**Product:** desktop automatic screw locking machine

**Who needs it and why**
- Small hardware assemblers who run headless adjusting screws into nuts by hand. The work is slow, and the depth varies.
- The operator tips in loose nuts and screws and takes away finished pairs.

**The work**
- Hexagon nut M5, ISO 4032.
- Headless screw M5 × 25 with a plain stub 3.5 × 4 mm at one end. It has no slot or socket.
- The blunt end goes in first and ends 6.5 mm beyond the nut. Threads run freely, at 0.03 N m at most.
- Pairs collect in the shop's bin, 180 × 122 × 80 mm, within the operator's reach.

**Targets**
- At least 450 pairs an hour, two shifts a day.
- Fits a bench 1.8 × 0.9 m and stands no higher than 1.15 m, loose leads aside.
- Mass up to 100 kg.
- A free work table for later jobs: reach at least 350 × 350 mm, fixture and work up to 8 kg.
- One emergency stop halts all driven motion and lets the air off. Neither its release nor returning power may start anything.

**Site**
- Dry indoor workshop, 230 V single phase, shop air at 5 to 6 bar.

**Volume and cost**
- 120 machines a year.
- Works cost up to €9,000.

**The maker**
- A small builder of automation, with machining and sheet metal work.
- No single tool may cost more than €4,000.
- Two fitters assemble with hand tools, so alignment must be adjustable.

**Design reasoning**

## What eight seconds and a headless screw demand

450 pairs an hour leaves 8 s a pair. In that time a screw must be turned the right way round, stood up, gripped, carried to a nut and run in. The run is the nut's 4.7 mm plus 6.5 mm, so 11.2 mm, or 14 turns at 0.8 mm pitch.

The screw offers nothing for a bit to drive. It must be held by its outside, and 0.03 N m must pass through that grip.

## Where things stand on the bench

| Choice | Taken | Rejected, and why |
|---|---|---|
| Feeders | one on each side of the base | behind it: 675 mm of base plus a 300 mm stand is 975 mm, over the 900 mm bench |
| Motion | bridge carries the head in X, table moves in Y | bought robot arm: too large a share of €9,000 |
| Feeding | vibrating bowls and straight tracks | hand-filled magazines: the operator would have to orient every screw |
| Holding | three turning jaws | vacuum on the stub: 9.6 mm² × 0.08 MPa = 0.8 N, and no useful torque |
| X and Y drive | steppers and belts | servos: dearer, and the force isn't needed |

Both pick-up points lie in the tool's plane, so a pair needs only X and Z. The table stays free. The turner and the nut's place are 283 mm apart.

A 16-tooth, 5 mm pulley moves 80 mm a turn, so 800 mm/s takes 600 rpm. There the stepper gives 0.75 N m / 12.7 mm = 59 N. With about 10 kg on the carriage, the crossing takes roughly half a second.

## Sorting screws by their centre of mass

Each bowl stands on three leaf packs leaning 20° and is pulled by a magnet near 100 Hz. Parts climb a ledge canted 8° toward the wall. Wipers and narrow ledge ends drop stacked parts back.

The screw bowl must also sort ends. A screw's centre of mass lies 11.6 mm behind the blunt end but only 9.4 mm behind the stub's shoulder. The outlet has an 11.4 mm gap, then a fork 4.2 mm clear. The 5 mm thread rests on the fork; the 3.5 mm stub passes through it. Blunt end first, the screw reaches support before it tips. Stub first, it falls into a pan and returns to the bowl. This saves a camera, but the margin for good screws is only 0.2 mm.

The nut outlet guides by the flats from its mouth, in a groove 8.4 mm wide for 8 mm nuts.

## Standing the screw up and holding the nut

A vane actuator turns a bronze rotor through 90°. The screw lies in its pocket with the stub outward, so it ends stub up. Two pins meet adjustable stop screws. Here Z comes down only when a sensor reports the rotor upright.

Opposite, a hardened slide takes one nut in a cross groove. After the run, a cylinder moves the slide 30 mm. A slanted slot in the cover pushes the pair over a hole, and a chute at 21° leads to the bin.

## Running to a depth

The noses are 9.5 mm long. They pass the 4 mm stub and the thread's chamfer and hold about 4.8 mm of thread. At 60 N a jaw and a friction of 0.2 they pass 3 × 60 × 0.2 × 2.5 = 90 N mm, three times the need.

The driver floats 30 mm on its own rails. Two 16 mm cylinders at 1.8 bar give 62 N, and the driver weighs 28 N. The balance spring takes back 55 N at the start of the thread and 67 N at its end. So 35 N presses the screw in, falling to 23 N. Sleeves on the tail rods end the stroke and set the depth. Without air the spring still pushes 36 N against 28 N, so the driver stays up.

Z uses a 100 W servo with a brake on a ball screw of 10 mm lead: 2π × 0.32 × 0.9 / 0.01 = 180 N.

## Materials and processes at 120 a year

Extrusion dies and sand-casting patterns should suit the tooling limit of €4,000, which quotes have to confirm, the beam's hollow die first; moulds and pressure dies don't.

| Pieces | Material | Process and what it asks |
|---|---|---|
| Side rails, console, columns, beam, Z body, driver housing | 6063-T6 | extruded, sawn, milled; grooves and screw bosses come with the section |
| Plates, blocks, carriages, stands | 6061-T6 | milled, mostly anodised; rail seats and their threads in one set-up |
| Floor, decks, covers | 5052-H32 | laser-cut, some folded |
| Bowl drive bases; top frames | cast iron; A356 | sand-cast with draft and 2 mm of stock, seats milled |
| Bowls | stainless 304 | laser-cut, rolled, spun, TIG welded; outlets milled; polyurethane lining, except where parts are sorted and led out |
| Tracks | stainless 304 | milled from flat bar |
| Leaf springs | spring steel | laser-cut from hardened strip |
| Finger tips, nut slide | tool steel O1 | milled, hardened, ground |
| Spindle | stainless 420 | turned, hardened and ground under the seals |
| Turner rotor | phosphor bronze | turned, then milled |

The stand plates are aluminium, pocketed 6 mm deep underneath. Solid steel stand and sub plates would add about 16 kg and take the machine past 100 kg.

Rails, ball screw, motors, drives, cylinders, gripper, actuator, magnets, valves, sensors and power supply are bought.

## One button that stops everything

The stop button drops a contactor. That cuts 24 V to the four drives, to the run inputs of both feeder controllers and to the valve that admits air. The contactor holds itself in through its own contact, so neither release nor returning power closes it. Reset closes it with the drives disabled; motion waits for start.

The feeders have mains leads of their own. On a separate supply, a feeder would start again when its power came back, because the contactor would still be in. So a distribution box with a two-pole switch comes with the machine and is screwed under the front edge of the bench. Both feeder leads are wired into it, without plugs, and its one socket feeds the machine's inlet. A power cut then drops the contactor as well, and one switch isolates everything. It carries 1.8 + 2 × 0.6 = 3 A.

## Building and lining up

1. Floor, cross bars, side rails, console, columns and electrics.
2. Y bed with its drive, saddle, cover and table.
3. Beam, built aside with its X drive, then its covers.
4. Z body, screw and motor; then the floating driver.
5. Feeders as complete units, slid up from each side and levelled on their feet. Slotted ties lock them to the columns last.
6. Chute, nut slide unit and turner; then decks, rear panel and bin.

Levelling feet, slots and stop screws do most of the aligning with hand tools. One shim is faced on the lathe to suit its cylinder. That isn't hand-tool work, so a set of graded shims must replace it.

## Check against the brief

The guard and the table's full reach, both asked for below, aren't in the model that follows. Nor is the distribution box; the model's feeder mains leads end open behind the stands. The guard, the box, the selector and the buyer's answer on the table hold up its release.

- **450 pairs an hour:** to be tested. The planned cycle is 6.7 s, about 540 an hour.
- **Two shifts:** to be tested. Finger tips are hardened and replaceable.
- **Depth of 6.5 mm:** adjustable to it; its spread is to be tested.
- **0.03 N m:** met by calculation, at 0.09 N m before the jaws slip.
- **Bin:** met; it stands on the front of the left deck.
- **Bench and height:** met, at about 1,470 × 770 mm and 1.03 m over the highest hose loop.
- **100 kg:** met without the guard and the distribution box. The parts and wiring add up to about 86 kg. The machine must be weighed before it is labelled.
- **Table:** load met, with a 10 kg rating: at the table's end, 107 mm from the blocks' middle, that is 10.5 N m on two size 15 blocks good for about 100 N m each; reach missed while the feeders are in place. Travel is 400 × 400 mm, but between the nut's place and the turner the jaws can come down over only about 150 mm in X. The full width needs the feeders taken away. May they come off for later jobs? If the buyer says no, the pick-up points must stand 283 + 350 − 150 = 483 mm apart, on a longer bridge and a wider base; at 1,470 + 483 − 283 = 1,670 mm the machine would still fit the bench.
- **Emergency stop:** missed as drawn, since a feeder can start when its own power returns. With the distribution box added, the circuit prevents that; to be proven on the first machine. X and Y have no brakes, so how far 10 kg runs on from 800 mm/s must be worked out. While the contactor is in, a feeder's own switch can still start that feeder by hand.
- **230 V and air:** 230 V met, at 3 A where a socket gives 10 A or more. Air is open: the float needs only 1.8 bar, but the jaws' 60 N must be checked at 5 bar. The power switch on the console doesn't isolate the feeders; the switch on the distribution box isolates them and the machine.
- **€9,000:** not costed; parts and hours must be added up first. Steppers, bought guides, cheap tooling and mechanical sorting serve it.

**Trade-offs**
- The selector's 0.2 mm margin needs trimming on each machine, and ignores the 0.5 mm chamfer at the blunt end. Filing only lengthens the gap, so it must be drawn shorter or the fork made adjustable.
- Bowl frequencies are estimated at 101 and 105 Hz, give or take a sixth, so leaves may need changing.
- The jaws run screws in but can't tighten them.
- At their lowest the noses stay 120 mm above the table, so flat work needs a raised fixture.
- There is no enclosure. The stop button is the only safeguard at the tool. A guard must enclose head, table and nests, with a door switch that drops the contactor. It may weigh 100 − 86 = 14 kg at most, less what the distribution box, a longer bridge and a wider base add; its cost and the axes' run-down have to be checked.

design.py (build123d, millimetres) builds the pieces and their assembly, and ends with product, the parts list, where each made piece names the folder of its shop programs. Part 1 of 9:

FILE: design.py
"""Desktop screw locking machine: a three-axis bridge robot with a turning gripper, between a nut feeder and a screw feeder."""

import math
import re
from collections import namedtuple

from build123d import *

# x = 0 is the middle of the base, y = 0 the plane of tool, nests and tracks, z = 0 the bench.
# Each piece is built on the datum of its unit. A pair of numbers is a span: from, to.

UP, DOWN, LEFT, RIGHT, FRONT, BACK = (0, 0, 1), (0, 0, -1), (-1, 0, 0), (1, 0, 0), (0, -1, 0), (0, 1, 0)
HOME, HALF_TURN, OVER, CUT = Location(), Rot(0, 0, 180), Rot(180, 0, 0), Mode.SUBTRACT
SIDES = {"left": -1, "right": 1}


def about(middle, size):
    return middle - size / 2, middle + size / 2


def mid(span):
    return sum(span) / 2


def row(middle, pitch, count):
    return [middle + pitch * (k - (count - 1) / 2) for k in range(count)]


def sided(side, values):
    return sorted(SIDES[side] * v for v in values)


def polar(radius, angle, centre=(0, 0)):
    return centre[0] + radius * math.cos(math.radians(angle)), centre[1] + radius * math.sin(math.radians(angle))


def tan(angle):
    return math.tan(math.radians(angle))


def facing(at, way, x=None):
    return Plane(origin=at, z_dir=way, x_dir=x).location


def sloping(through, toward, angle):
    """A plane that falls by this angle toward a bearing."""
    return Plane(origin=through, z_dir=(*polar(tan(angle), toward), 1))


# ---- Fasteners
PITCH = {3: 0.5, 4: 0.7, 5: 0.8, 6: 1, 8: 1.25, 10: 1.5, 12: 1.75}
CLEARANCE = {3: 3.4, 4: 4.5, 5: 5.5, 6: 6.6, 8: 9, 10: 11}
COUNTERBORE = {3: 6, 4: 8, 5: 9.5, 6: 11, 8: 14, 10: 17}
CAP_HEAD = {3: (5.5, 2.5), 4: (7, 3), 5: (8.5, 4), 6: (10, 5), 8: (13, 6), 10: (16, 8)}  # ISO 4762: head, key
NUT = {3: (5.5, 2.4), 4: (7, 3.2), 5: (8, 4.7), 8: (13, 6.8), 12: (18, 10.8)}  # ISO 4032: flats, height
LOCK_NUT_COLLAR, WASHER = (6.6, 5), (4.3, 9, 0.8)  # M4. ISO 10511: diameter, top; ISO 7089: bore, outside, thickness
SLOT_WASHER = (5.3, 10, 1)  # ISO 7089, M5
DOWEL_D, DOWEL_L = 4, 16  # ISO 2338 m6 in holes H7
LEAD_IN, TIGHT, SLIP = 0.5, 0.008, 0.03  # chamfer of a seat; interference of a pressed bearing ring; what a spigot is smaller

# ---- Base
BASE_HALF, BASE_Y, FLOOR_Z, DECK_Z = 280, (-335, 275), (30, 33), (132, 135)
SIDE_X, SIDE_TOP, SIDE_LIP, SIDE_LEDGE, DECK_GROOVE = (270, BASE_HALF), 137, 267, 260, 272
SIDE_WALL, SIDE_WAIST = 3, (80, 108)
DECK_X, DECK_Y, DECK_PLAY = (50, 271), (BASE_Y[0], 260), 0.8  # the play takes four coats of 0.07, and the tolerances of sheet and groove
CROSS_Y, CROSS_T, CROSS_Z = (-260, 150), 10, (FLOOR_Z[1], 79)
FOOT_X, FOOT_Y, FOOT_D, FOOT_SEAT = about(0, 496), (-315, 240), 40, 8
CROSS_WAYS, CROSS_MIDDLE_WAY = ((140, 230), 25), (about(0, 80), 50, 18)  # centres, height; centres, level, height
DECK_POST_X = about(0, 140)
DECK_EARTH_Y, DECK_BOND_AT = 248, (150, 264)  # a deck's earth stud, in reach with the rear panel off; its mate in the floor
CONSOLE_HALF, CONSOLE_WALL, CHEEK_T, CHEEK_ROUND = 277, 3, 6, 2
SLOPE, SLOPE_Y, NOSE_Z, PANEL_Y = 38, (-398, -350), 75, -392
SLOPE_Z = (DECK_Z[1] - (SLOPE_Y[1] - SLOPE_Y[0]) * tan(SLOPE), DECK_Z[1])
CONSOLE_LIP_Y, CONSOLE_LIP_Z, CONSOLE_BOSS = -372, 42, 10
CONSOLE_PORTS = [(-381, 38), (-390, 81), (-340, 129)]
DISPLAY_X, DISPLAY_SIZE, DISPLAY_CUTOUT = -140, (134, 48), (120, 38)
BUTTON_X, BUTTON_D, STOP_D, SWITCH_PLAY = row(145, 50, 4), 19, 16, 0.2
SWITCH_Z, SOCKET_X, ROCKER_CUTOUT = 54, -220, (28, 22)
DSUB_CUTOUT, DSUB_SCREWS, PLUG_L = (19.5, 11), about(0, 25), 36  # D-sub 9
SHEET_T, SHEET_BEND, HOOP = 1.5, 1.5, 359.9
REAR_Y = (BASE_Y[1], BASE_Y[1] + SHEET_T)
INLET_AT, INLET_CUTOUT, INLET_DEPTH = (240, 85), (27.5, 31.5), 24  # IEC 60320 C14 with fuse
FAN_AT, FAN_SIZE, FAN_DEPTH, FAN_HOLES = (-120, 85), 60, 25, 50
VENT_X, VENT_SIZE = row(FAN_AT[0], 7, 6) + row(55, 7, 8), (4, 42)
BIN_AT, BIN_SIZE, BIN_WALL, BIN_SCOOP, BIN_DRAFT = (-138, -276), (122, 180, 80), 2, (42, 30), 2
PENDANT_AT, PENDANT_TURN, PENDANT_LENGTH, PENDANT_T = (167, -179), -3, 230, 26
HOOD_HALF, HOOD_Y, HOOD_TOP, SCREEN_Y, SCREEN_SIZE, SCREEN_Z = 66, (20, 108), 34, 62, (108, 62), (32, 33)
KEY_SIZE, KEY_PITCH, NUMBER_KEYS_Y, SIDE_KEYS_X, SIDE_KEYS_Y, JOG_KEYS_AT = (10, 7), (13, 11), -74, about(0, 58), -48, (-5, -18)

# ---- Electrics and air in the base
SUPPLY_AT, SUPPLY_SIZE, SUPPLY_HOLES, SUPPLY_LEDGE, SUPPLY_PITCH = (110, -190), (225, 124, 35), (150, 50), (15, 18), 9.5
DRIVE_X, DRIVE_Y, DRIVE_SIZE, DRIVE_HOLES, DRIVE_TERMINALS = (85, 205), 100, (118, 75, 34), 111, (98, 16, (14, 28))
DRIVE_PLUGS = {"motor": 0, "power": 15, "signal": 35}  # counted outward from the drive's middle
DUCT_Y, DUCT_SIZE, DUCT_WALL, DUCT_SLOT, DUCT_PITCH, WIRE_Z = -10, (510, 40, 40), 1.5, 6, 10, 54
DIN_X, DIN_Y, DIN_RAIL = (65, 250), -88, (35, 27, 7.5, 1)  # EN 60715 top-hat rail: over the brims, crown, height, wall
DIN_HOLES = about(mid(DIN_X), 150)
CONTACTOR_X, CONTACTOR_SIZE, CONTACTOR_POLES_Z, END_STOP_W = 215, (45, 58, 78), 45, 8
FUSES_X, FUSES_SIZE, FUSE_PITCH, FUSED = 130, (109, 56, 30), 20, ("board", "driver", "z", "y", "x")
BOARD_AT, BOARD_SIZE, BOARD_HOLES, BOARD_LIFT = (-150, -130), (200, 120, 1.6), (row(0, 95, 3), about(0, 110)), 10
BOARD_ROUND, BOARD_INSET = 3, 8  # corners; from an edge to its row of connectors
VALVES_AT, VALVES_SIZE, VALVES_BASE, VALVES_HOLES = (175, 205), (84, 70, 48), (46, 20), 75
REGULATOR_AT, REGULATOR_HOLES, REGULATOR_SIDE, REGULATOR_AXIS = (148, 92), 52, 40, 26
STOP_VALVE, STOP_VALVE_COIL, GROMMET_HOLE = (25, 30, (6, 36)), (22, 30), 10  # its body: depth, height, span from the regulator; side and height of its coil
G18, G18_PITCH, MAIN_HOSE_D, MAIN_FITTING_L, MAIN_ELBOW = 9.73, 0.907, 6, 18, (10, 18)  # G1/8
AIR_WAY = (VALVES_AT[0] + 11, FLOOR_Z[1] + VALVES_BASE[1] / 2)  # x, z
REDUCER_AT, REDUCER_L, REDUCER_BODY, REDUCER_FOOT, REDUCER_HOLES = (92, 255), 44, (20, 15, 20), 3, about(0, 23)  # the float's regulator
TOOTHED_WASHER, RING_T = (4.3, 8, 0.5), 0.8
SWITCH_DEPTH = {"button": 32, "stop": 34, "rocker": 22, "display": 16, "socket": 10}

# The controller board's connectors: reference, edge, place along it, nets from pin 1, JST series. Each two-pin pin-out has a series of its own
Plug = namedtuple("Plug", "ref edge along nets series", defaults=["XH"])
BOARD_PLUGS = {
    "power": Plug("J1", BACK, 80, ["+24V_IN", "GND"], "VH"),
    "contactor": Plug("J2", BACK, 62, ["COIL", "+24V_SAFE", "+24V_RUN", "GND"]),
    "fan": Plug("J3", BACK, 40, ["+24V", "GND"], "XA"),
    "valves": Plug("J4", BACK, 20, ["+24V", "FLOAT", "GRIP", "SLIDE", "TURN"]),
    "x": Plug("J5", BACK, -20, ["+5V", "X_STEP", "X_DIR", "X_ENA"]),
    "y": Plug("J6", BACK, -40, ["+5V", "Y_STEP", "Y_DIR", "Y_ENA"]),
    "z": Plug("J7", BACK, -60, ["+5V", "Z_STEP", "Z_DIR", "Z_ENA", "Z_FAULT", "GND"]),
    "driver": Plug("J8", BACK, -80, ["+5V", "C_STEP", "C_DIR", "C_ENA", "TORQUE", "GND"]),
    "x home": Plug("J9", LEFT, 33, ["+24V", "X_HOME", "GND"]),
    "z home": Plug("J10", LEFT, 15, ["+24V", "Z_HOME", "GND"]),
    "float up": Plug("J11", LEFT, 0, ["FLOAT_UP", "GND"]),
    "float down": Plug("J12", LEFT, -15, ["FLOAT_DOWN", "GND"]),
    "pendant": Plug("J13", FRONT, -70, ["+24V", "PENDANT_TX", "PENDANT_RX", "GND"]),
    "console": Plug("J14", FRONT, -30, ["+24V_SAFE", "RESET", "PAUSE", "GND", "FEED", "GND", "+24V", "+24V_SAFE", "STOP", "GND", "START", "GND", "+24V", "LAMP"]),
    "display": Plug("J15", FRONT, 15, ["+24V", "DISPLAY_TX", "DISPLAY_RX", "GND"]),
    "y home": Plug("J16", RIGHT, -38, ["+24V", "Y_HOME", "GND"]),
    "nut nest": Plug("J17", RIGHT, -23, ["+24V", "NUT_THERE", "GND"]),
    "slide in": Plug("J18", RIGHT, -10, ["SLIDE_IN", "GND"]),
    "slide out": Plug("J19", RIGHT, 2, ["SLIDE_OUT", "GND"]),
    "screw nest": Plug("J20", RIGHT, 15, ["+24V", "SCREW_THERE", "GND"]),
    "left feeder": Plug("J21", RIGHT, 27, ["+24V_RUN", "FEEDERS"], "EH"),
    "right feeder": Plug("J22", RIGHT, 39, ["+24V_RUN", "FEEDERS"], "EH"),
    "stop valve": Plug("J23", BACK, 50, ["+24V_RUN", "AIR"], "EH"),
    "turner up": Plug("J24", FRONT, 68, ["+24V", "TURNER_UP", "GND"]),
}

# ---- Guides, belts and motors
Guide = namedtuple("Guide", "width height waist pitch screw sink top gap block_w block_l across along deep")
RAIL_15 = Guide(15, 15, 10, 60, 4, 5.3, 28, 4.3, 34, 61.4, 26, 26, 5)  # rail 15 with square block 15
RAIL_12 = Guide(12, 8, 10, 25, 3, 4.5, 13, 3, 27, 34.7, 20, 15, 3.5)  # mini rail 12 with mini block 12
TRAVEL, OVERTRAVEL, LONG_RAIL, LONG_RAIL_HOLES, BLOCK_PITCH = 400, 2, 540, 9, 64
RAIL_SHOULDER, RAIL_SINK, RAIL_PLAY, NIPPLE_Z = 2.5, 1, 0.5, 22
BELT_PITCH, BELT_W, BELT_BACK, BELT_LAND, BELT_TOOTH = 5, 15, 1.2, 0.57, 2  # HTD 5M
PULLEY_TEETH, PULLEY_SPAN, PULLEY_GAP, PULLEY_HUB, PULLEY_W, PULLEY_FLANGE = 16, 500, 4, 8, 20, 28
PULLEY_R = PULLEY_TEETH * BELT_PITCH / (2 * math.pi)
BELT_MID, BELT_RUN = PULLEY_GAP + PULLEY_W / 2, (PULLEY_R - BELT_LAND - BELT_TOOTH, PULLEY_R + BELT_BACK)
CLAMP_L, CLAMP_W, CLAMP_HOLES, JAW_T, JAW_GROOVE = 40, 26, (25, 20), 8, (3.2, 2.1, 1)  # groove: width, depth, radius
JAW_FACE, BELT_CHANNEL = round(PULLEY_R - BELT_LAND, 1), (BELT_W + 0.2, 1.7)
IDLER_BEARINGS, IDLER_TAKE_UP, IDLER_WALL, CIRCLIP_GROOVE = (5, 17), (-3, 7), 8, (7.6, 0.9)  # DIN 471, 8
STEPPER_SIDE, STEPPER_L, STEPPER_HOLES, STEPPER_PILOT, MOTOR_FLANGE = 56.4, 56, 47.14, 38.1, 5  # NEMA 23
SERVO_SIDE, SERVO_PILOT, SERVO_HOLES, SERVO_SHAFT, MOTOR_SHAFT = 40, 30, 46 / math.sqrt(2), 25, 8  # servo 40
B688, B608, B7000, B6001 = (8, 16, 5), (8, 22, 7), (10, 26, 8), (12, 28, 8)  # bore, outside, width
BUFFER, SMALL_BUFFER = 15, 10
FORK_SIZE, FORK_GAP, FORK_FOOT, FORK_HOLES = (6, 12, 14), (5, 8), (11, 3), (7.5, about(0, 7))  # slotted home sensor; the vane runs along its x
VANE_L, VANE_T, VANE_REACH, VANE_FOOT, VANE_HOLES = 20, 1, 20, 15, (about(0, 10), 11)

# ---- Y axis
TABLE_Y, TABLE_SIZE, TABLE_Z, TABLE_GRID, TABLE_FIXTURE = -230, (150, 200), (170, 178), 40, (60, 130)
BED_X, BED_Y, BED_Z = about(0, 40), (-333, 258), (CROSS_Z[1], 109)
Y_MID, Y_BELT_AT = -34, (-40, 98)
Y_BLOCKS_AT, Y_CLAMP_AT = TABLE_Y - 7, TABLE_Y - 2 * BELT_PITCH  # blocks and belt clamp lie under the middle of the saddle, which alone meets the buffers
Y_COVER_HALF, Y_COVER_Z, Y_BLOCK_T, Y_PLATE_T, Y_BUFFER_Z = 60, (147, 165), 12, 2, 143
SADDLE_Z = (BED_Z[1] + RAIL_15.top, 145)
SADDLE_Y = (BED_Y[0] + Y_BLOCK_T + BUFFER + OVERTRAVEL, BED_Y[1] - Y_BLOCK_T - BUFFER - OVERTRAVEL - TRAVEL)
RISER_X, RISER_T, RISER_L = 67, 10, 90
Y_MOTOR_Y, Y_MOTOR_X = Y_BELT_AT[0] + PULLEY_SPAN / 2, BED_X[1] + 2 * PULLEY_GAP + PULLEY_W + PULLEY_HUB
Y_BRACKET_T, Y_BRACKET_SIDE, Y_BRACKET_FOOT = 6, 58, (238, BED_Y[1])
BED_WALL, BED_WEB = 4, 12
GUTTER_X, GUTTER_L, GUTTER_TOP, GUTTER_WAY = (BED_X[1] + 0.5, 53), 450, DECK_Z[0] - 0.5, (140, 103)  # the way for a lead: along it, level
Y_HOME_AT, HOME_BRACKET_Y, HOME_BRACKET_LEGS, HOME_BRACKET_T = (-33, -301), (-320, -296), (22, 26), 3

# ---- Bridge and X axis
COLUMN_X, BEAM_Y, BEAM_Z, BEAM_HALF = (BASE_HALF, 312), (142, 252), (401, 491), 296
COLUMN_WALL, COLUMN_RIBS, COLUMN_RIB = 3, (168, 228), 14
BEAM_WALL, BEAM_BACK, BEAM_WEB, BEAM_LIP_Y, BEAM_LIP_Z = 4, 3, (184, 192), 158, 482
BEAM_PORTS = [(188, 410), (188, 442), (188, 478), (246, 407)]
END_X = (BEAM_HALF, COLUMN_X[1])
X_COVER_Y, X_COVER_TOP, X_COVER_SCREWS, CAP_X, CAP_LIP_Z = (BEAM_Y[0], 145), 478, about(435, 32), (275, COLUMN_X[1]), 481
BEAM_GROOVE = (192, 2, 0.6)  # along its top: place, width, depth
X_RAIL_Z, X_BELT_Z, X_BUFFER_AT = 425, 457.5, (153.5, mid(X_COVER_SCREWS))
X_HOME_AT, X_HOME_WAY = (-272, 476), ((-292, -274), (450, 466))
HATCH_SIZE, HATCH_WINDOW, HATCH_HOLES = (86, 66), (62, 58), 76
CARRIAGE_Y, CARRIAGE_ARMS, CARRIAGE_ARM_W = (147, BEAM_WEB[0] - RAIL_15.top), ((388, 400), (480, 494)), 96
CARRIAGE_HALF, X_CLAMP_TOP = BEAM_HALF - BUFFER - OVERTRAVEL - TRAVEL / 2, 480
CHAIN_Y, CHAIN_H, CHAIN_ROOM, CHAIN_PITCH, CHAIN_LINKS, CHAIN_FOOT_X = (185, 226), 18, (30, 15), 20, 34, -187
CHAIN_PIN, CHAIN_BAR, CHAIN_LAP, CHAIN_PLAY, CHAIN_BEND = 8, 13, 6, 0.1, 30  # bend: degrees of a link against its stop

# ---- Head: x is counted from the tool axis
HEAD_X = -195
Z_BODY_HALF, Z_BODY_Y, Z_BODY_Z, Z_WALL, Z_BACK = 49, (75, 140), (377, 800), 3, 132
Z_ROOM = about(0, 2 * (Z_BODY_HALF - Z_WALL) - 0.4)
Z_COVER_HALF, Z_COVER_Y, Z_COVER_FOOT = 39, (73, Z_BODY_Y[0]), 372
Z_TRAVEL, Z_OVERTRAVEL, SCREW_Y, Z_BUFFER_X = 100, 1, 100, about(0, 56)
RAIL_X, Z_RAIL_Z, Z_RAIL_HOLES, Z_BLOCKS = about(0, 53), (395, 585), 8, (518, 554)
Z_FOOT_Z, Z_TOP_Z, Z_BEARING_Z, Z_MOTOR_PLATE_Z = (Z_BODY_Z[0], 389), (792, Z_BODY_Z[1]), (591, 609), (662, 672)
Z_BLOCK_X, Z_BLOCK_Y, RETAINER_T, RETAINER_GAP, Z_SPACER_H = about(0, 72), (79, Z_BACK), 4, 0.2, 6  # the spacer covers the run-out of the lock nut's thread
Z_HOME_AT, Z_VANE_Y, Z_GLANDS = (-39.5, 629), (84, 124), [(-8, 760), (-38, 700)]
Z_CARRIAGE_Y, Z_CARRIAGE_Z, WING_X, WING_Z, WING_T = (82, Z_BACK + RAIL_SINK - RAIL_12.top), (500, 580), (40, 45), (540, 630), 8
BALL_D, BALL_LEAD, BALL_NUT_D, BALL_NUT_SEAT, BALL_FLANGE, BALL_HOLES = 12, 10, 24, 566, (40, 30, 10), 32 / math.sqrt(2)  # flange and screw heads lie under the face that meets the buffers
Z_SHOULDER, Z_COUPLING_Z, Z_SERVO_L = Z_BEARING_Z[1] - 2 * B7000[2], 630.5, 116
CHAIN_BRACKET_X, CHAIN_BRACKET_Z, CHAIN_BRACKET_Y, CHAIN_BRACKET_T = (Z_BODY_HALF, 83), (684, 730), (148, 230), 3
Z_PLATE_HALF, Z_PLATE_Y, Z_PLATE_Z, Z_PLATE_HOLES = 54, (56, 66), (WING_Z[0], 801), about(0, 96)
FLOAT_RAIL_Z, FLOAT_RAIL_HOLES, FLOAT_BLOCKS, FLOAT_STROKE = (545, 660), 5, (596, 640), 30
FLOAT_HALF, FLOAT_Y, FLOAT_Z = 40, (33, Z_PLATE_Y[0] + RAIL_SINK - RAIL_12.top), (536, 660)
YOKE_Y, YOKE_Z, YOKE_LEG_X, YOKE_LEG_T, YOKE_FOOT, YOKE_HOLES = 31, (726, 735), 41, 7, 646, row(718, 18, 8)
CYLINDER_X, CYLINDER_Y, CYLINDER_L, CYLINDER_D, CYLINDER_PORTS = about(0, 56), 42, 120, 20, (7, 106)
CYLINDER_NOSE, CYLINDER_STROKE, ROD_SHOULDER, ROD_THREAD = 16, 50, 22, 16  # ISO 6432, bore 16
TAIL_TOP = CYLINDER_L + CYLINDER_STROKE + 10  # end of the tail rod
CYLINDER_HOLE, CYLINDER_NUT = 17, (22, 5)  # a cylinder is turned to suit its ports, and finds its place over the push rod before its round nut is tightened
BARREL_D, REED_SIZE, REED_BAND, REED_Z = 17.3, (6, 8, 22), (0.4, 7), (84, 84 - FLOAT_STROKE)
SLEEVE_D, SLEEVE_L, FLAG_D, FLAG_L = 14, 45, 8, 56
SLEEVE_SKIRT = (6.2, 20)  # bore and depth: a sleeve reaches down over the plain tail rod, so that no thread enters the cylinder's seal
SLEEVE_Z = YOKE_Z[1] + CYLINDER_L + FLOAT_STROKE
DRIVER_SIZE, DRIVER_ROUND, DRIVER_WALL, DRIVER_PORTS = (78, 60), 7, 2, (68, 50)
DRIVER_SHELF_Z, DRIVER_SHELF_BACK, DRIVER_Z, DRIVER_TOP = (FLOAT_Z[1], 671), 47, (679, 785), 790
DRIVER_SERVO_L, DRIVER_SOCKET, GLAND_L, DRIVER_COUPLING_Z = 82, 16, 86, 628
KEY_NOTCH = (about(-10, 9), 4)  # under the driver shelf, in line with the coupling's upper screw: span, depth
SPRING_Y, SPRING_D, SPRING_WIRE, SPRING_COILS, SPRING_FREE = mid((FLOAT_Y[1], Z_PLATE_Y[0])), 11.4, 1.4, 38, 133  # 36 N to 67 N against the driver's 28 N; 400 to 750 MPa
SPRING_SEAT_W, SPRING_SEAT_Z, SPRING_GUIDE, SPRING_ROD_D = 24, (552, 562), 8.4, 8
SPRING_RELIEF = (11, 1.5)  # width and depth of a groove in each plate: the coils lie 0.3 from their rod and 1.8 from the plates
UNION_HALF, UNION_Y, UNION_Z, UNION_CAP_TOP, UNION_CAP_HOLES = 20, (-19, FLOAT_Y[0]), (FLOAT_Z[0], 586), 597, 29
UNION_PORTS, UNION_SEALS, UNION_BORE = row(561, 12, 2), row(561, 12, 3), B6001[0] + 0.2
UNION_LIP, UNION_RELIEF, UNION_SLEEVE_Z, UNION_AIR = 2, 24, (UNION_Z[0] + B6001[2], UNION_Z[1] - B6001[2]), 3
SEAL_CORD, SEAL_GROOVE, PORT_GROOVE = 1.5, (16.9, 25.6, 2.2), (15, 25, 4)  # a groove: its floor inside (ISO 7425-2) and outside the sleeve, its width
SLEEVE_SEAL, FACE_SEAL = 25, (4.6, 0.75)  # the outer O-rings' size; diameter and depth of a recess
UNION_UNDERCUT = (29, 6)  # diameter and width: the sleeve's O-rings pass a port without touching its edge
SPINDLE_FLANGE_Z, SPINDLE_NUT_Z, SPINDLE_TOP, SPINDLE_AIR = (525, 533), (599, 612), 645, about(0, 5.6)
SPINDLE_THREAD, SPINDLE_WAIST, SEAL_RAMP = 10, (11.2, 3), 15  # M10 x 1; diameter and width at a cross hole; the slope on which the seals go on
GRIPPER_D, GRIPPER_Z, GRIPPER_HOLES, GRIP_ANGLES, GRIP_STROKE = 52, (470, SPINDLE_FLANGE_Z[0]), 40, (270, 30, 150), 4
GRIP_JAW_R, GRIP_JAW_W, GRIP_JAW_Z = (6, 25), 11, (468, 493)
GRIPPER_RECESS, SPIGOT_SHORT, JAW_KEY = (30, 2), 0.1, (3, 1.5)  # centring recess in the gripper's foot, and the gap on its floor; cross slot in a jaw
FINGER_W, FINGER_R, FINGER_Z, FINGER_HOLES, FINGER_SEAT = 18, (8.5, 29), (442, GRIP_JAW_Z[0]), (13, 21), 464
FINGER_TIP, FINGER_NOSE, TIP_HOLES = 428, (2.5, 4, 9.5), about(453, 9)  # nose: thickness, width, length; it reaches past the stub, onto six turns of thread
GRIP_RESERVE, TIP_POINT, TIP_SHOULDER, TIP_ROOT = 0.5, 0.3, 3, 0.5  # stroke left when the noses meet the screw; reach, height and root radius of the shoulder over it
PICK_GAP = 0.2  # between the shoulders and the end of the screw, as the jaws close
WORK_D, WORK_L, WORK_STUB = 5, 25, (3.5, 4)  # the adjusting screw, and the stub at one end of it
RUN_IN = NUT[WORK_D][1] + 6.5  # the blunt end goes first, and comes out so far under the nut; the noses stop 1.7 over the cover
NOSE_R = (WORK_D / 2 - GRIP_RESERVE, WORK_D / 2 - GRIP_RESERVE + FINGER_NOSE[0])
HOSE_D, AIR_BORE = 4, 2.5

# ---- Feeder stands: x is counted outward on both sides
STAND_X, STAND_Y, STAND_Z = (316, 688), (-54, 246), (56, 66)
LEVELLER_X, LEVELLER_Y, LEVELLER_D, LEVELLER_PAD = {"left": (346, 645), "right": (346, 664)}, {"left": (3, 220), "right": (-28, 220)}, 56, 4
POST_AT, POST_SIDE, POST_CORES, POST_THREAD = (346, 3), 60, 30, 18  # profile 60 x 60, slot 8
SHELF_X, SHELF_Y, SHELF_Z = {"left": (170, 412), "right": (116, 412)}, about(0, 70), (251, 261)
SUB_AT, SUB_SIDE, SUB_T, SUB_STUDS = {"left": (-574, 100, 107), "right": (579, 121, 137)}, 226, 8, 198
CONTROLLER_AT, CONTROLLER_SIZE, CONTROLLER_HOLES = (415, 110), (56, 150, 85), 160
CONTROLLER_FOOT, CONTROLLER_RIM, CONTROLLER_FOIL = 2, 1.5, 0.8  # mounting plate; the cover's lip round each end wall; key foil
CONTROLLER_CHANNELS, CONTROLLER_ROWS = about(0, 26), {"digits": -12, "keys": 6, "knobs": 24, "switch": 46, "sockets": 65}  # bowl and track side by side
CONTROLLER_FINS = ((-10, 64), row(58, 6, 7), 3)  # in both flanks: span, levels, width and depth of the grooves between them
STAND_EARTH = (360, 160)
STAND_POCKETS, STAND_POCKET_DEPTH = [((432, 664), (38, 184)), ((330, 404), (46, 146)), ((388, 624), (-44, -12))], 6  # in the underside, between the ribs that run from foot to foot
STAND_TIE, STAND_TIE_LEGS, STAND_TIE_SCREWS, STAND_TIE_RANGE = (80, 4), (30, 38), (20, about(0, 24), 26), 6  # length, thickness; foot, upright; out from the column, along it, up it

# ---- Bowl drives: z is counted from the sub plate; the left one conveys anticlockwise, the right one is its mirror image
BOWL_AT = {"left": (-579, 121), "right": (590, 140)}
MOUNT_R, MOUNT_ANGLES, MOUNT_D = 85, (270, 30, 150), 30
DRIVE_BASE_R, DRIVE_BASE_Z, CASING_R, CASING_T, CASING_TOP, CASING_ANGLES = 110, (15, 50), 104, 1, 172, (-35, 145)
DRIVE_WEB, DRIVE_RIM, SUB_WINDOW, SPIGOT_H, SPIGOT_R = 8, 12, 120, 12, CASING_R - CASING_T - 0.3
CAST_STOCK, CAST_ROUND, BACK_SEAM, SPIGOT_GAP = 2, 3, 90, (16, 18)  # gap: angle from its pack, half its width
RIM_NOTCH, FOOT_RING_D, FOOT_RING_T, FOOT_RING_EAR = 5, 44, 5, (36, 25, 16)  # ear: length, angle, width
PACK_R, PACK_Z, PACK_ANGLES, LEAN = 72, 107, (90, 210, 330), 20
LEAF_SIZE, LEAF_HOLES, LEAF_CLAMP = (24, 2.5, 108), 88, (4, 20)
LEAF_SHIM = 0.5  # the lighter nut bowl has one leaf of each pack so much thinner, so that both bowls ring just above 100 Hz
LEAF_SCREWS, SEAT_SIZE = about(0, 12), (32, (-16, 12))  # a machined seat: width, and span about its screws
TOP_FRAME_R, TOP_FRAME_Z, TOP_HUB_R, TOP_HUB_Z = 101, (167, 175), 26, 150
FRAME_DISH, HUB_SHORT = (176, 1), 0.2  # a bowl stands on the rim round this dish; its screw draws the hub so far down onto the dish's floor, which preloads the rim
CORE_SIZE, ARMATURE_T, MAGNET_GAP, MAGNET_PLATE, MAGNET_STUDS = (66, 30, 44), 11, 0.8, (104, 36, 8), about(0, 86)  # EI 66
CORE_Z = TOP_HUB_Z - ARMATURE_T - MAGNET_GAP - CORE_SIZE[2]
MAGNET_BOSS_D, MAGNET_BOSS_TOP = 22, 62  # each stud is locked on a boss of the base by a jam nut

# ---- Bowls: z is counted from the top frame
Coil = namedtuple("Coil", "r z start sweep rise")  # a helix from its lower end; the sweep is negative for clockwise
BOWL_T, BOWL_FLOOR_Z, BOWL_CROWN, HUB_D, LEDGE_W, SEAM = 1.5, (8, 20), 27, 50, 12, 0.1
CONE_D, CONE_H, CONE_SEAT, BOWL_SEAM, HUB_RECESS = (30, 22), 18, 8, 180, (40, 1)
TOOLING_HOLES, TOOLING_HOLE_D = about(0, 23), 5  # in a floor, under the clamp cone
BOTTOM_T, BOTTOM_WINDOWS, BOTTOM_SPOKES = 4, (38, 92), (6, 18)  # a bowl's bottom plate: radii of its windows; count and width of the spokes between them
BOWL_R, LEDGE_SWEEP = {"left": 114, "right": 106}, {"left": 742, "right": 701}
LEDGE_CANT, LEDGE_SUNK, LEDGE_NOTCH = 8, 0.15, (18, 1.2, 1.6)  # fall toward the wall; its foot under the floor's face; the floor's notch: angle, side gap, radius
SPILL_ANGLES, SPILL_W, SPILL_CANT = {"left": (152, 175), "right": (304, 258)}, {"left": 7, "right": 5.5}, 15  # the bare, narrow end of each ledge
SPILL_STEP = 0.9  # down from the screw ledge to its narrow end, and from there to the bridge
BLADE_ANGLES, BLADE_SIZE, BLADE_GAP = (296, 20), (30, 8), 6  # the screw wiper: where it leaves the wall, and how steeply; length, height; room under it
SKIRT_ANGLES = (30, 320)  # counted from the foot of a ledge
NUT_RIM_Z, NUT_BEND_R, NUT_OUTLET_R, NUT_OUTLET_END = (93, 111), 108.4, (101.6, 134), 84
OUTLET_W, OUTLET_FLANGE, GUSSET_T = 14, 4, 3
MOUTH_W, MOUTH_L, BEND_GROOVE = 7.2, 16, 6  # the screw outlet's mouth, and the width of its groove
# The selector in that groove is a gap, and a fork that bears a screw's thread but lets its stub through. A screw's centre of mass lies 11.6 behind its blunt end
# and 9.4 behind its shoulder: blunt end first it reaches the fork, stub first it tips into the pan. It sorts at 10 to 70 mm/s.
SELECTOR_ANGLE, SELECTOR_GAP, SELECTOR_STEP, SELECTOR_ROUND = -11, 11.4, 0.7, 1.5  # where the gap begins; its length; how much higher the floor lies before it; its corners
SELECTOR_FORK, SELECTOR_TINES, SELECTOR_TAIL = (7, 4.2), (0.3, 1.5), 5  # length and clear width; height of the tines over the floor; the opening behind them
WIPER, WIPER_D, WIPER_AT, WIPER_SLOT = Coil(95, 92.2, 122, 44, 5), 2.5, Pos(-6, 18.5), Coil(113, 92.1, 119, 20, 2.7)
SCREW_RIM_Z, SCREW_LEDGE_Z, BRIDGE_Z, RAMP_TOP, RAMP_END, RAMP_W, RAMP_T = 124, 104.6, 109, 103.5, 20, 12, 3
RAMP_RAIL_D, RAMP_GAUGE = 2, 7.4  # one screw fills the rails; a second one lies outside a rail's crown, and rolls off
BRIDGE_START = SPILL_ANGLES["right"][1]
BRIDGE_PLANE = sloping((*polar(BOWL_R["right"] - BOWL_T, BRIDGE_START), BRIDGE_Z), 215, 5)
RAMP_KNEES = [(30, 63), (80, 97), (90, 100)]  # angle and height at which its slope changes
SCREW_OUTLET_R, SCREW_OUTLET_END, SCREW_FLANGE_START, SCREW_COVER_START, SCREW_COVER_R = (125, 148), -127, -20, -38, 131
FENCE_AT, FENCE_R, FENCE_ANGLES, FENCE_FOOT, FENCE_TOP = (-50, -13), 94, (172.2, 286), 100, 120
PAN_R, PAN_FRONT, PAN_STEP, PAN_RIM, PAN_LOW_RIM, PAN_END_FOOT = 164, -100, 73, (126, 105), (63, 76), (49, 28)
PAN_CORNER_R, PAN_NOTCH = 45, (70, 45, 26)  # the front's rim dips under the outlet: from where, down to what height, and the angle of the corner in which it climbs again
PAN_CORNER = round(math.degrees(math.acos((BOWL_R["right"] - PAN_CORNER_R) / (PAN_R - PAN_CORNER_R))), 2)
PAN_ANGLES = (PAN_FRONT + PAN_CORNER, 186)
PAN_FLAT = polar(PAN_R - PAN_CORNER_R, PAN_CORNER)[1]
RETURN_ANGLES, RETURN_Z, RETURN_TONGUE = (PAN_FRONT, -70), (15, 32), 19
PAN_PLANES = {"upper": sloping((0, 0, 45), 40, 3), "lower": sloping((*polar(BOWL_R["right"], PAN_FRONT), 16), -112, 3.5)}  # both fall toward the window
STRUT_ANGLES, STRUT_H, TAB_ANGLE, TAB_SIZE = (-4, -52, -112), 12, 38, (14, 54, 4)
RAMP_STRUT_ANGLES = row(100, 32, 5)
LUG_ANGLE, LUG_W = -31, 28
GATE_SCREWS, GATE_RANGE, GATE_R, GATE_NOSE = (115, SCREW_COVER_R), 2, (108, 145), 24  # radii of its screws, and the play of its slots; its span; how far its nose reaches up the track
BRACE_ANGLE, BRACE_H = -133, 24

# ---- Straight tracks and their vibrators: a vibrator's x points away from its nest, its z is counted from the shelf
TRACK_X, TRACK_Y, TRACK_Z, STRIP_T, STRIP_EDGE = {"left": (171, 494), "right": (161, 462)}, (-9, 16), (365, 377), 2, 1.5
GROOVE, FLARE = {"left": (8.4, 5), "right": (5.4, 5.5)}, {"left": (1, 0.15), "right": (6, 0.8)}  # width, depth; length and widening of a mouth, which stays under a nut's corners
NOSE_X, NOSE_Y, NOSE_GAP, NOSE_DROP = -151.7, (TRACK_Y[0], 7), 1, 0.6  # the nut track runs on through the nest's wall, up to the slide; room round it and under the cover
STRIP_START = {"left": 155, "right": 165}  # clear of the open noses; clear of the tail of a screw that swings up
QUEUE = {"left": (10, 27), "right": (26, 8)}  # the work that waits in a track, as far back as its sensor: pitch, count
STRIP_SCREWS, TRACK_SCREW_Y, TRACK_SCREW_PITCH = {"left": row(-340, 72, 5), "right": row(317, 66, 5)}, 9, 48
STRIP_SLOTS, STRIP_SLOT = row(352, 50, 3), (7, 3)
JET_PLATE_X, JET_PLATE_Y, JET_SLOT = (-12, 20), (-3, 19), (-5, 12)  # x is counted outward from the strip screw that holds it
JET_D, JET_WALL, JET_Y, JET_X, JET_BEND, JET_DIP, JET_SPOUT = 3, 0.5, -0.5, (-66, 32), 12, 15, 9
THROTTLE_Y, THROTTLE_D, THROTTLE_L, THROTTLE_EAR = 36, 10, 40, 9  # its ear is screwed to the end of the shelf
SENSOR_X, SENSOR_Z, SENSOR_T, EMITTER_T, EMITTER_NOSE, SENSOR_BEAM = (-450, 359), 370, 10, 8, 12, 9
VIBRATOR_X, VIB_HALF, VIB_SIDE_T = 350, 20, 4
VIB_RISER_X, VIB_BASE_X, VIB_BASE_Z, VIB_WEIGHT_Z, VIB_SUPPORT_Z = (-60, 48), (-74, 59), (25, 35), (39, 57), (88, TRACK_Z[0] - SHELF_Z[1])
VIB_SIDE = [(-52, 39), (46, 39), (63, 98), (58, 103), (-37, 103), (-52, 63)]
VIB_LEAF_X, VIB_LEAF_Z, VIB_LEAF, VIB_LEAF_HOLES, VIB_CLAMP = (-49, 43), 73, (0.8, 36, 62), (11, 48), (3, 14)  # track and counterweight ring against each other near 100 Hz
ISOLATOR, ISOLATOR_Z, ISOLATOR_CLAMP, ISOLATOR_HOLES = (0.5, 20), (VIB_BASE_Z[0], 72), (3, 10), about(0, 10)  # upright leaves: thickness, width; the vibrator sways on them at 25 Hz
HANGER_FOOT, HANGER_ARM = 5, (12.5, 22)  # thickness; span of its arm up the leaning leaf
VIB_HOLDER_X, VIB_CORE, VIB_GAP, VIB_ARMATURE_T, VIB_GAP_RANGE = (14, 26), (36, 14, 24), 0.6, 8, 2
VIB_STOP, VIB_STOP_PLAY = (4, 8, 5), 0.5  # stop blocks on each side of the magnet's holder
VIB_HOLDER_SCREWS, VIB_BASE_SCREWS = about(VIB_LEAF_Z + 2, 11), ((VIB_BASE_X[0] + 6, VIB_BASE_X[1] - 6), about(0, 30))
BOWL_SWING, TRACK_SWING = 0.2, 0.3  # degrees and mm each way at 100 Hz
VIB_ARMATURE_X = VIB_HOLDER_X[0] - VIB_CORE[2] - VIB_GAP - VIB_ARMATURE_T / 2

# ---- Nests and chute
NEST_X, NEST_BODY_X, NEST_Y, NEST_Z, NEST_COVER_X, NEST_COVER_T = -146, (-170, -117), (-42, 50), (333, TRACK_Z[1]), -153, 2.5
SLIDE_W, SLIDE_Y, SLIDE_FOOT, SLIDE_STROKE, SLIDE_PLAY = 10, (-33, 14), 344, 30, 0.2
SLIDE_REBATE, SLIDE_SHIM, COVER_LEAD = 1.6, (6.4, 9.5, 3), 0.8  # the groove's walls end 8.6 from the far wall; bore, outside, length; bevel under the cover's edge
NUT_CORNERS, NEST_LIFT = 9, 2  # a nut across its corners; the range over which the nest is set level with its track
NUT_X = NEST_X + SLIDE_W / 2 + SLIDE_PLAY - NUT_CORNERS / 2  # the nut stops with a corner on the far wall of the slide's way
CAM_SLOT, CAM_SLOT_W, DROP_SIZE = [(NUT_X, 0), (NUT_X, 8), (NEST_X + 12, SLIDE_STROKE)], 5.5, (15, 32)
NEST_RELIEF = (-160, 17, 355)  # behind the slide at rest the left wall is cut back: x, y, z
SLIDE_GROOVES, SLIDE_ROOT = (GROOVE["left"], (5.4, 18)), 0.5  # for the nut and for the screw's point
PUSHER_Z, PUSHER_SIDE, PUSHER_L, PUSHER_HOLES, PUSHER_PORTS = 351, 35.5, 67, 22, (12, 60)  # ISO 21287, bore 20
NUT_UPRIGHT_X, NUT_UPRIGHT_Y, NUT_UPRIGHT_TOP = (-182, NEST_BODY_X[0]), about(0, 68), 360
CHUTE_X, CHUTE_TOP, CHUTE_SLOPE, CHUTE_L, CHUTE_LIP, CHUTE_VEE = (NEST_BODY_X[0], -106), (42, 332), 21, 390, 14, (25, 26)
LINER_SPAN, LINER_T = (2, 24), 0.5  # up each flank of the vee
TURNER_X, TURNER_Z, TURNER_R, TURNER_Y, TURNER_FOOT = 138, 374, 22, (-20, 15), 288
ROTOR_D, ROTOR_Y, ACTUATOR_D, ACTUATOR_L, ACTUATOR_HOLES = 28, (-13.5, 14.5), 31, 20, 24
ACTUATOR_PORTS, SCREW_UPRIGHT_TOP, FINGER_ROOM, VANE_SHAFT, ROTOR_LOCK_Y = (-25, 25), 347, 20, 5, -7
PROBE_D, PROBE_PITCH, PROBE_L, PROBE_SETBACK = 4, 0.5, 27, 0.1  # inductive sensors of the nests
POCKET_D, ROTOR_PLAY, VANE_PILOT, PROBE_ROOM = WORK_D + 0.3, 0.3, 9, 4.8
ROTOR_FLAT, ROTOR_HUB_D, ROTOR_HUB_END = 12, 20, 23.5  # the flat round the pocket's mouth gives the noses room
STOP_PIN_Y, STOP_PIN_ROOT, STOP_ARM, UP_PROBE = 19.5, 3, 16, (15, 0.8)  # radius at which a pin meets its stop screw; radius and gap of the sensor that sees it there
STOP_BLOCK_W, STOP_BLOCK_Y, STOP_BLOCK_Z, STOP_BLOCK_SCREWS = 42, (TURNER_Y[1], 24), (TURNER_Z - 22, TURNER_Z - 12), about(TURNER_X, 14)
PROBE_BAR = (STOP_BLOCK_W, (STOP_BLOCK_Z[0], TURNER_Z + 6), 3)  # width, span, thickness

# ---- Ways for cables and hoses
WAY_Y, BEAM_WAY, COLUMN_WAY_Z, FLOOR_WAY = (194, 221), ((-268, -212), (196, 228), 6), (82, 106), (240, 205, 30)
TIE_MOUNT, TIE_SEAT, HEAD_TIES, TRACK_TIES = (15, 10, 7), 2.5, ((15, 35), 780), ((-347, 373), (-276, 371), (258, 371), (309, 373))
HOSE_TIES, REAR_TIES, FRONT_TIES = ((-200, -100, 0), 215), ((-60, 60), 190), ((-130, 0), -300)
NEST_WAY, NEST_TIE_Y = (-12, -52), -95  # where the leads of the nests come up through the floor
CROSS_TIES, WALL_TIES, BED_TIE, AISLE_TIES = (185, -90, -185), (row(-90, 140, 4), 118), (-225, 103), (about(0, 20), 90)
COMB_SIZE, COMB_Z, COMB_HOLES, LANES = (10, 46), (-CHAIN_H / 2, 12), 38, [(-9, 10.9), (1, 7), (10, 7.8)]  # lanes: place across the chain, diameter
GLAND_SIZES, SENSOR_CABLE_D, GROMMET_LIP = [(16, 1.5, 20), (8, 1.25, 14)], 2.5, (2.5, 1.5)  # glands: thread, pitch, height
VALVE_PORTS, FITTING_L, VIB_SOCKET_AT, VIB_SOCKET_L = (row(0, 16, 4), about(0, 14)), 17, (36, 78), 6
MAGNET_GLAND, MAGNET_LEAD_D, LEAD_WAY = (12, 1.5, 18), 6, facing((0, 46, DRIVE_BASE_Z[1] - DRIVE_WEB), DOWN)  # the gland grips a bowl magnet's lead in the web of its drive
JET_PORTS = (37.5, about(0, 28))  # on the manifold's supply passage

# ---- Where the units stand
HEAD = Pos(HEAD_X, 0, 0)
ON_SLOPE = Pos(0, mid(SLOPE_Y), mid(SLOPE_Z)) * Rot(SLOPE, 0, 0)

ON_PANEL = facing((0, PANEL_Y, SWITCH_Z), FRONT, RIGHT)
BUTTONS = [ON_SLOPE * Pos(BUTTON_X[0], 0), ON_SLOPE * Pos(BUTTON_X[1], 0), ON_PANEL * Pos(BUTTON_X[1], 0)]
STOP, START = ON_SLOPE * Pos(BUTTON_X[2], 0), ON_SLOPE * Pos(BUTTON_X[3], 0)
PENDANT = Pos(*PENDANT_AT, DECK_Z[1]) * Rot(0, 0, PENDANT_TURN)
PLUGS = [ON_PANEL * Pos(SOCKET_X, 0, 4), PENDANT * facing((0, -PENDANT_LENGTH / 2, PENDANT_T / 2), FRONT, RIGHT)]
AXIS_DRIVES = {name: Pos(x, DRIVE_Y, FLOOR_Z[1]) for name, x in zip(("y", "x", "z", "driver"), (*DRIVE_X, *(-x for x in DRIVE_X)))}
SUPPLY, VALVES, DUCT = Pos(*SUPPLY_AT, FLOOR_Z[1]), Pos(*VALVES_AT, FLOOR_Z[1]), Pos(0, DUCT_Y, FLOOR_Z[1])
CONTACTOR, FUSES = (Pos(x, DIN_Y, FLOOR_Z[1]) for x in (CONTACTOR_X, FUSES_X))
BOARD = Pos(*BOARD_AT, FLOOR_Z[1] + BOARD_LIFT)
INLET, FAN = facing((INLET_AT[0], REAR_Y[1], INLET_AT[1]), BACK, LEFT), facing((FAN_AT[0], REAR_Y[0], FAN_AT[1]), FRONT, RIGHT)
REGULATOR = Pos(REGULATOR_AT[0], REAR_Y[1], REGULATOR_AT[1])
REGULATOR_PORTS = [facing((s * REGULATOR_SIDE / 2, REGULATOR_AXIS, 0), (s, 0, 0), FRONT) for s in SIDES.values()]  # in, out
ON_REGULATOR = REGULATOR * REGULATOR_PORTS[1]
STOP_VALVE_PORTS = [Pos(0, 0, STOP_VALVE[2][1]) * Rot(0, 0, 50), facing((-STOP_VALVE[0] / 2, 0, 17), LEFT)]  # out, exhaust
STOP_VALVE_LEAD = ON_REGULATOR * facing((STOP_VALVE_COIL[0] / 2, (STOP_VALVE[1] + STOP_VALVE_COIL[1]) / 2, STOP_VALVE[2][1] - STOP_VALVE_COIL[0] / 2), RIGHT)
REAR_WAYS = [facing((x, REAR_Y[1], z), BACK) for x, z in (AIR_WAY, (STOP_VALVE_LEAD.position.X, STOP_VALVE_LEAD.position.Z))]
REDUCER, REDUCER_MOUTHS = Pos(*REDUCER_AT, FLOOR_Z[1]), [facing((s * REDUCER_L / 2, 0, REDUCER_BODY[2] / 2), (s, 0, 0)) for s in SIDES.values()]  # out, in
MANIFOLD_PORTS = [facing((x, VALVES_BASE[0] / 2, VALVES_BASE[1] / 2), BACK, RIGHT) for x in row(AIR_WAY[0] - VALVES_AT[0], 17, 3)]  # exhaust, supply, exhaust
EARTHS = {"floor": Pos(222, 256, FLOOR_Z[1]), "rear panel": facing((205, REAR_Y[0], 105), FRONT), "console": Pos(255, CONSOLE_PORTS[0][0], CONSOLE_LIP_Z),
          "bridge": facing((SIDE_X[1] - SIDE_WALL, COLUMN_RIBS[0], mid(SIDE_WAIST)), LEFT),
          **{f"{side} stand": Pos(s * STAND_EARTH[0], STAND_EARTH[1], STAND_Z[1]) for side, s in SIDES.items()},
          **{f"{side} deck": facing((s * mid(DECK_X), DECK_EARTH_Y, DECK_Z[0]), DOWN) for side, s in SIDES.items()},
          **{f"{side} floor": Pos(s * DECK_BOND_AT[0], DECK_BOND_AT[1], FLOOR_Z[1]) for side, s in SIDES.items()}}  # bare faces under the earth nuts
X_FORK, Y_FORK = facing((X_HOME_AT[0], BEAM_WEB[0], X_HOME_AT[1]), FRONT, RIGHT), facing((*Y_HOME_AT, BED_Z[1]), UP, FRONT)
Z_FORK = facing((Z_HOME_AT[0], Z_BACK, Z_HOME_AT[1]), FRONT, DOWN)
X_VANE = facing((X_HOME_AT[0] + TRAVEL / 2 + VANE_L / 2 - 1, CARRIAGE_Y[1], X_HOME_AT[1]), BACK, RIGHT)
Y_VANE = facing((Y_HOME_AT[0], Y_HOME_AT[1] + VANE_L / 2 - 1, SADDLE_Z[0]), DOWN, FRONT)
GLANDS = [facing((x, Z_BODY_Y[1], z), BACK) for x, z in Z_GLANDS]
CONTROLLERS = [Pos(s * CONTROLLER_AT[0], CONTROLLER_AT[1], STAND_Z[1]) for s in SIDES.values()]
STAND_TIES = [Pos(s * COLUMN_X[1], mid(COLUMN_RIBS), STAND_Z[1]) * turn for s, turn in zip(SIDES.values(), (HALF_TURN, HOME))]
Y_ENDS = [Pos(0, BED_Y[0], 0), Pos(0, BED_Y[1], 0) * HALF_TURN]
GUTTERS = [Pos(0, mid(CROSS_Y), 0) * turn for turn in (HALF_TURN, HOME)]
GUTTER_HOLE = facing((GUTTER_X[1], *GUTTER_WAY), RIGHT)
BEAM_ENDS = [Pos(0, sum(BEAM_Y), 0) * HALF_TURN, HOME]
BELTS = [facing((0, BEAM_WEB[0], X_BELT_Z), FRONT, RIGHT), facing((BED_X[1], *Y_BELT_AT), RIGHT, BACK)]  # X, Y
IDLERS = [belt * Pos(-PULLEY_SPAN / 2, 0) for belt in BELTS]
BELT_JAWS = [BELTS[0] * Pos(HEAD_X, 0), BELTS[1] * Pos(Y_CLAMP_AT - Y_BELT_AT[0], 0)]
STEPPERS = [facing((PULLEY_SPAN / 2, BEAM_WEB[1], X_BELT_Z), FRONT, RIGHT), facing((Y_MOTOR_X, Y_MOTOR_Y, Y_BELT_AT[1]), LEFT, FRONT)]
HATCHES = [facing((x, BEAM_Y[1], X_BELT_Z), BACK, RIGHT) for x in about(0, PULLEY_SPAN)]
CYLINDERS = [HEAD * Pos(x, CYLINDER_Y, YOKE_Z[1]) * turn for x, turn in zip(CYLINDER_X, (HALF_TURN, HOME))]
COMBS = [HEAD * Pos(Z_BODY_HALF + 13, mid(CHAIN_Y), CHAIN_BRACKET_Z[0] + COMB_Z[0]) * Rot(0, 180, 0), Pos(CHAIN_FOOT_X, mid(CHAIN_Y), BEAM_Z[1] - COMB_Z[0])]
CHAIN_PINS = [COMBS[1] * Pos(CHAIN_PITCH, 0), COMBS[0] * Pos(-CHAIN_PITCH, 0)]  # the first and the last
REEDS = [at * Pos(0, 0, z) for at, z in zip(CYLINDERS, REED_Z)]
Z_LEAD = facing((Z_GLANDS[0][0], SCREW_Y + SERVO_SIDE / 2, Z_GLANDS[0][1]), BACK)
Z_SCREW = HEAD * Pos(0, SCREW_Y, 0)
GRIPS = [HEAD * Rot(0, 0, angle) for angle in GRIP_ANGLES]
DRIVES = {side: Pos(*BOWL_AT[side], SUB_AT[side][2]) for side in SIDES}
BOWLS = {side: DRIVES[side] * Pos(0, 0, TOP_FRAME_Z[1]) for side in SIDES}
FOOT_RING = Rot(0, 0, MOUNT_ANGLES[0]) * Pos(MOUNT_R, 0) * Rot(0, 0, FOOT_RING_EAR[1])
NUT_BEND_AT = (0, NUT_BEND_R - BOWL_AT["left"][1])
OUTLET_Z = {side: tuple(z - BOWLS[side].position.Z for z in TRACK_Z) for side in SIDES}
LEDGE_END = {"left": OUTLET_Z["left"][1] - GROOVE["left"][1] - 2 * SEAM, "right": SCREW_LEDGE_Z}  # height of its middle
SEATS = {side: [Rot(0, 0, angle) * Pos(PACK_R, 0, PACK_Z) * turn for angle in PACK_ANGLES] for side, turn in zip(SIDES, (HOME, HALF_TURN))}
PACKS = {side: [seat * Rot(LEAN, 0, 0) for seat in SEATS[side]] for side in SIDES}
PACK_ENDS = [turn * facing((0, LEAF_SIZE[1], -LEAF_HOLES / 2), BACK, RIGHT) for turn in (HOME, Rot(180, 0, 0))]  # lower, upper
VIBRATORS = [turn * Pos(VIBRATOR_X, 0, SHELF_Z[1]) for turn in (HALF_TURN, HOME)]
VIB_LEAVES = [Pos(x, 0, VIB_LEAF_Z) * Rot(0, LEAN, 0) * turn for x, turn in zip(VIB_LEAF_X, (HALF_TURN, HOME))]
VIB_CLAMPS = [leaf * facing((VIB_LEAF[0] / 2, 0, z), RIGHT, BACK) for leaf in VIB_LEAVES for z in about(0, VIB_LEAF_HOLES[1])]
ISOLATORS = [facing((x, 0, 0), way, (0, way[0], 0)) for x, way in zip(VIB_BASE_X, (LEFT, RIGHT))]  # on the ends of the base; y is up
ISOLATOR_LEVELS = (ISOLATOR_Z[0] + ISOLATOR_CLAMP[1] / 2, ISOLATOR_Z[1] - ISOLATOR_CLAMP[1] / 2)
ISOLATOR_CLAMPS = [leaf * Pos(0, z, ISOLATOR[0]) for leaf in ISOLATORS for z in ISOLATOR_LEVELS]
VIB_MAGNET = facing((VIB_HOLDER_X[0], 0, VIB_LEAF_Z), LEFT, BACK)
JETS = {side: Pos(sorted(STRIP_SCREWS[side], key=abs)[1], 0, TRACK_Z[1] + STRIP_T) for side in SIDES}
JET_TUBES = [jet * Pos(0, JET_Y, SHEET_T + JET_D / 2) * turn for jet, turn in zip(JETS.values(), (HALF_TURN, HOME))]
THROTTLES = [facing((s * SHELF_X[side][1], s * THROTTLE_Y, mid(SHELF_Z)), (s, 0, 0), (0, -s, 0)) for side, s in SIDES.items()]
THROTTLE_MOUTHS = [facing((0, s * THROTTLE_L / 2, THROTTLE_D / 2), (0, s, 0)) for s in SIDES.values()]  # out, in
PUSHER = facing((NEST_X, NEST_Y[0], PUSHER_Z), BACK, RIGHT)
GROOVE_SWITCHES = [PUSHER * Pos(x, PUSHER_SIDE / 2 - 2.5, z) for x, z in zip(about(0, 17), (-21 - SLIDE_STROKE, -21))]  # in, out; under the cylinder
ACTUATOR = facing((TURNER_X, TURNER_Y[0], TURNER_Z), BACK, RIGHT)
PROBES = [facing((NEST_X + SLIDE_W / 2 + SLIDE_PLAY + PROBE_SETBACK, 0, TURNER_Z - 0.5), RIGHT), facing((TURNER_X, POCKET_D / 2 + PROBE_SETBACK, TURNER_Z), BACK),
          facing((TURNER_X - UP_PROBE[0], STOP_PIN_Y + DOWEL_D / 2 + UP_PROBE[1], TURNER_Z), BACK)]  # nut there, screw there, turner up
PROBE_NUTS = [facing((NEST_BODY_X[1], 0, PROBES[0].position.Z), RIGHT), *(facing((at.position.X, STOP_BLOCK_Y[1] + PROBE_BAR[2], TURNER_Z), BACK) for at in PROBES[1:])]
STOP_PINS = [facing((TURNER_X, STOP_PIN_Y, TURNER_Z), way) * Pos(0, 0, STOP_PIN_ROOT + DOWEL_L / 2) for way in (RIGHT, UP)]  # they stop the pocket at the track, and upright
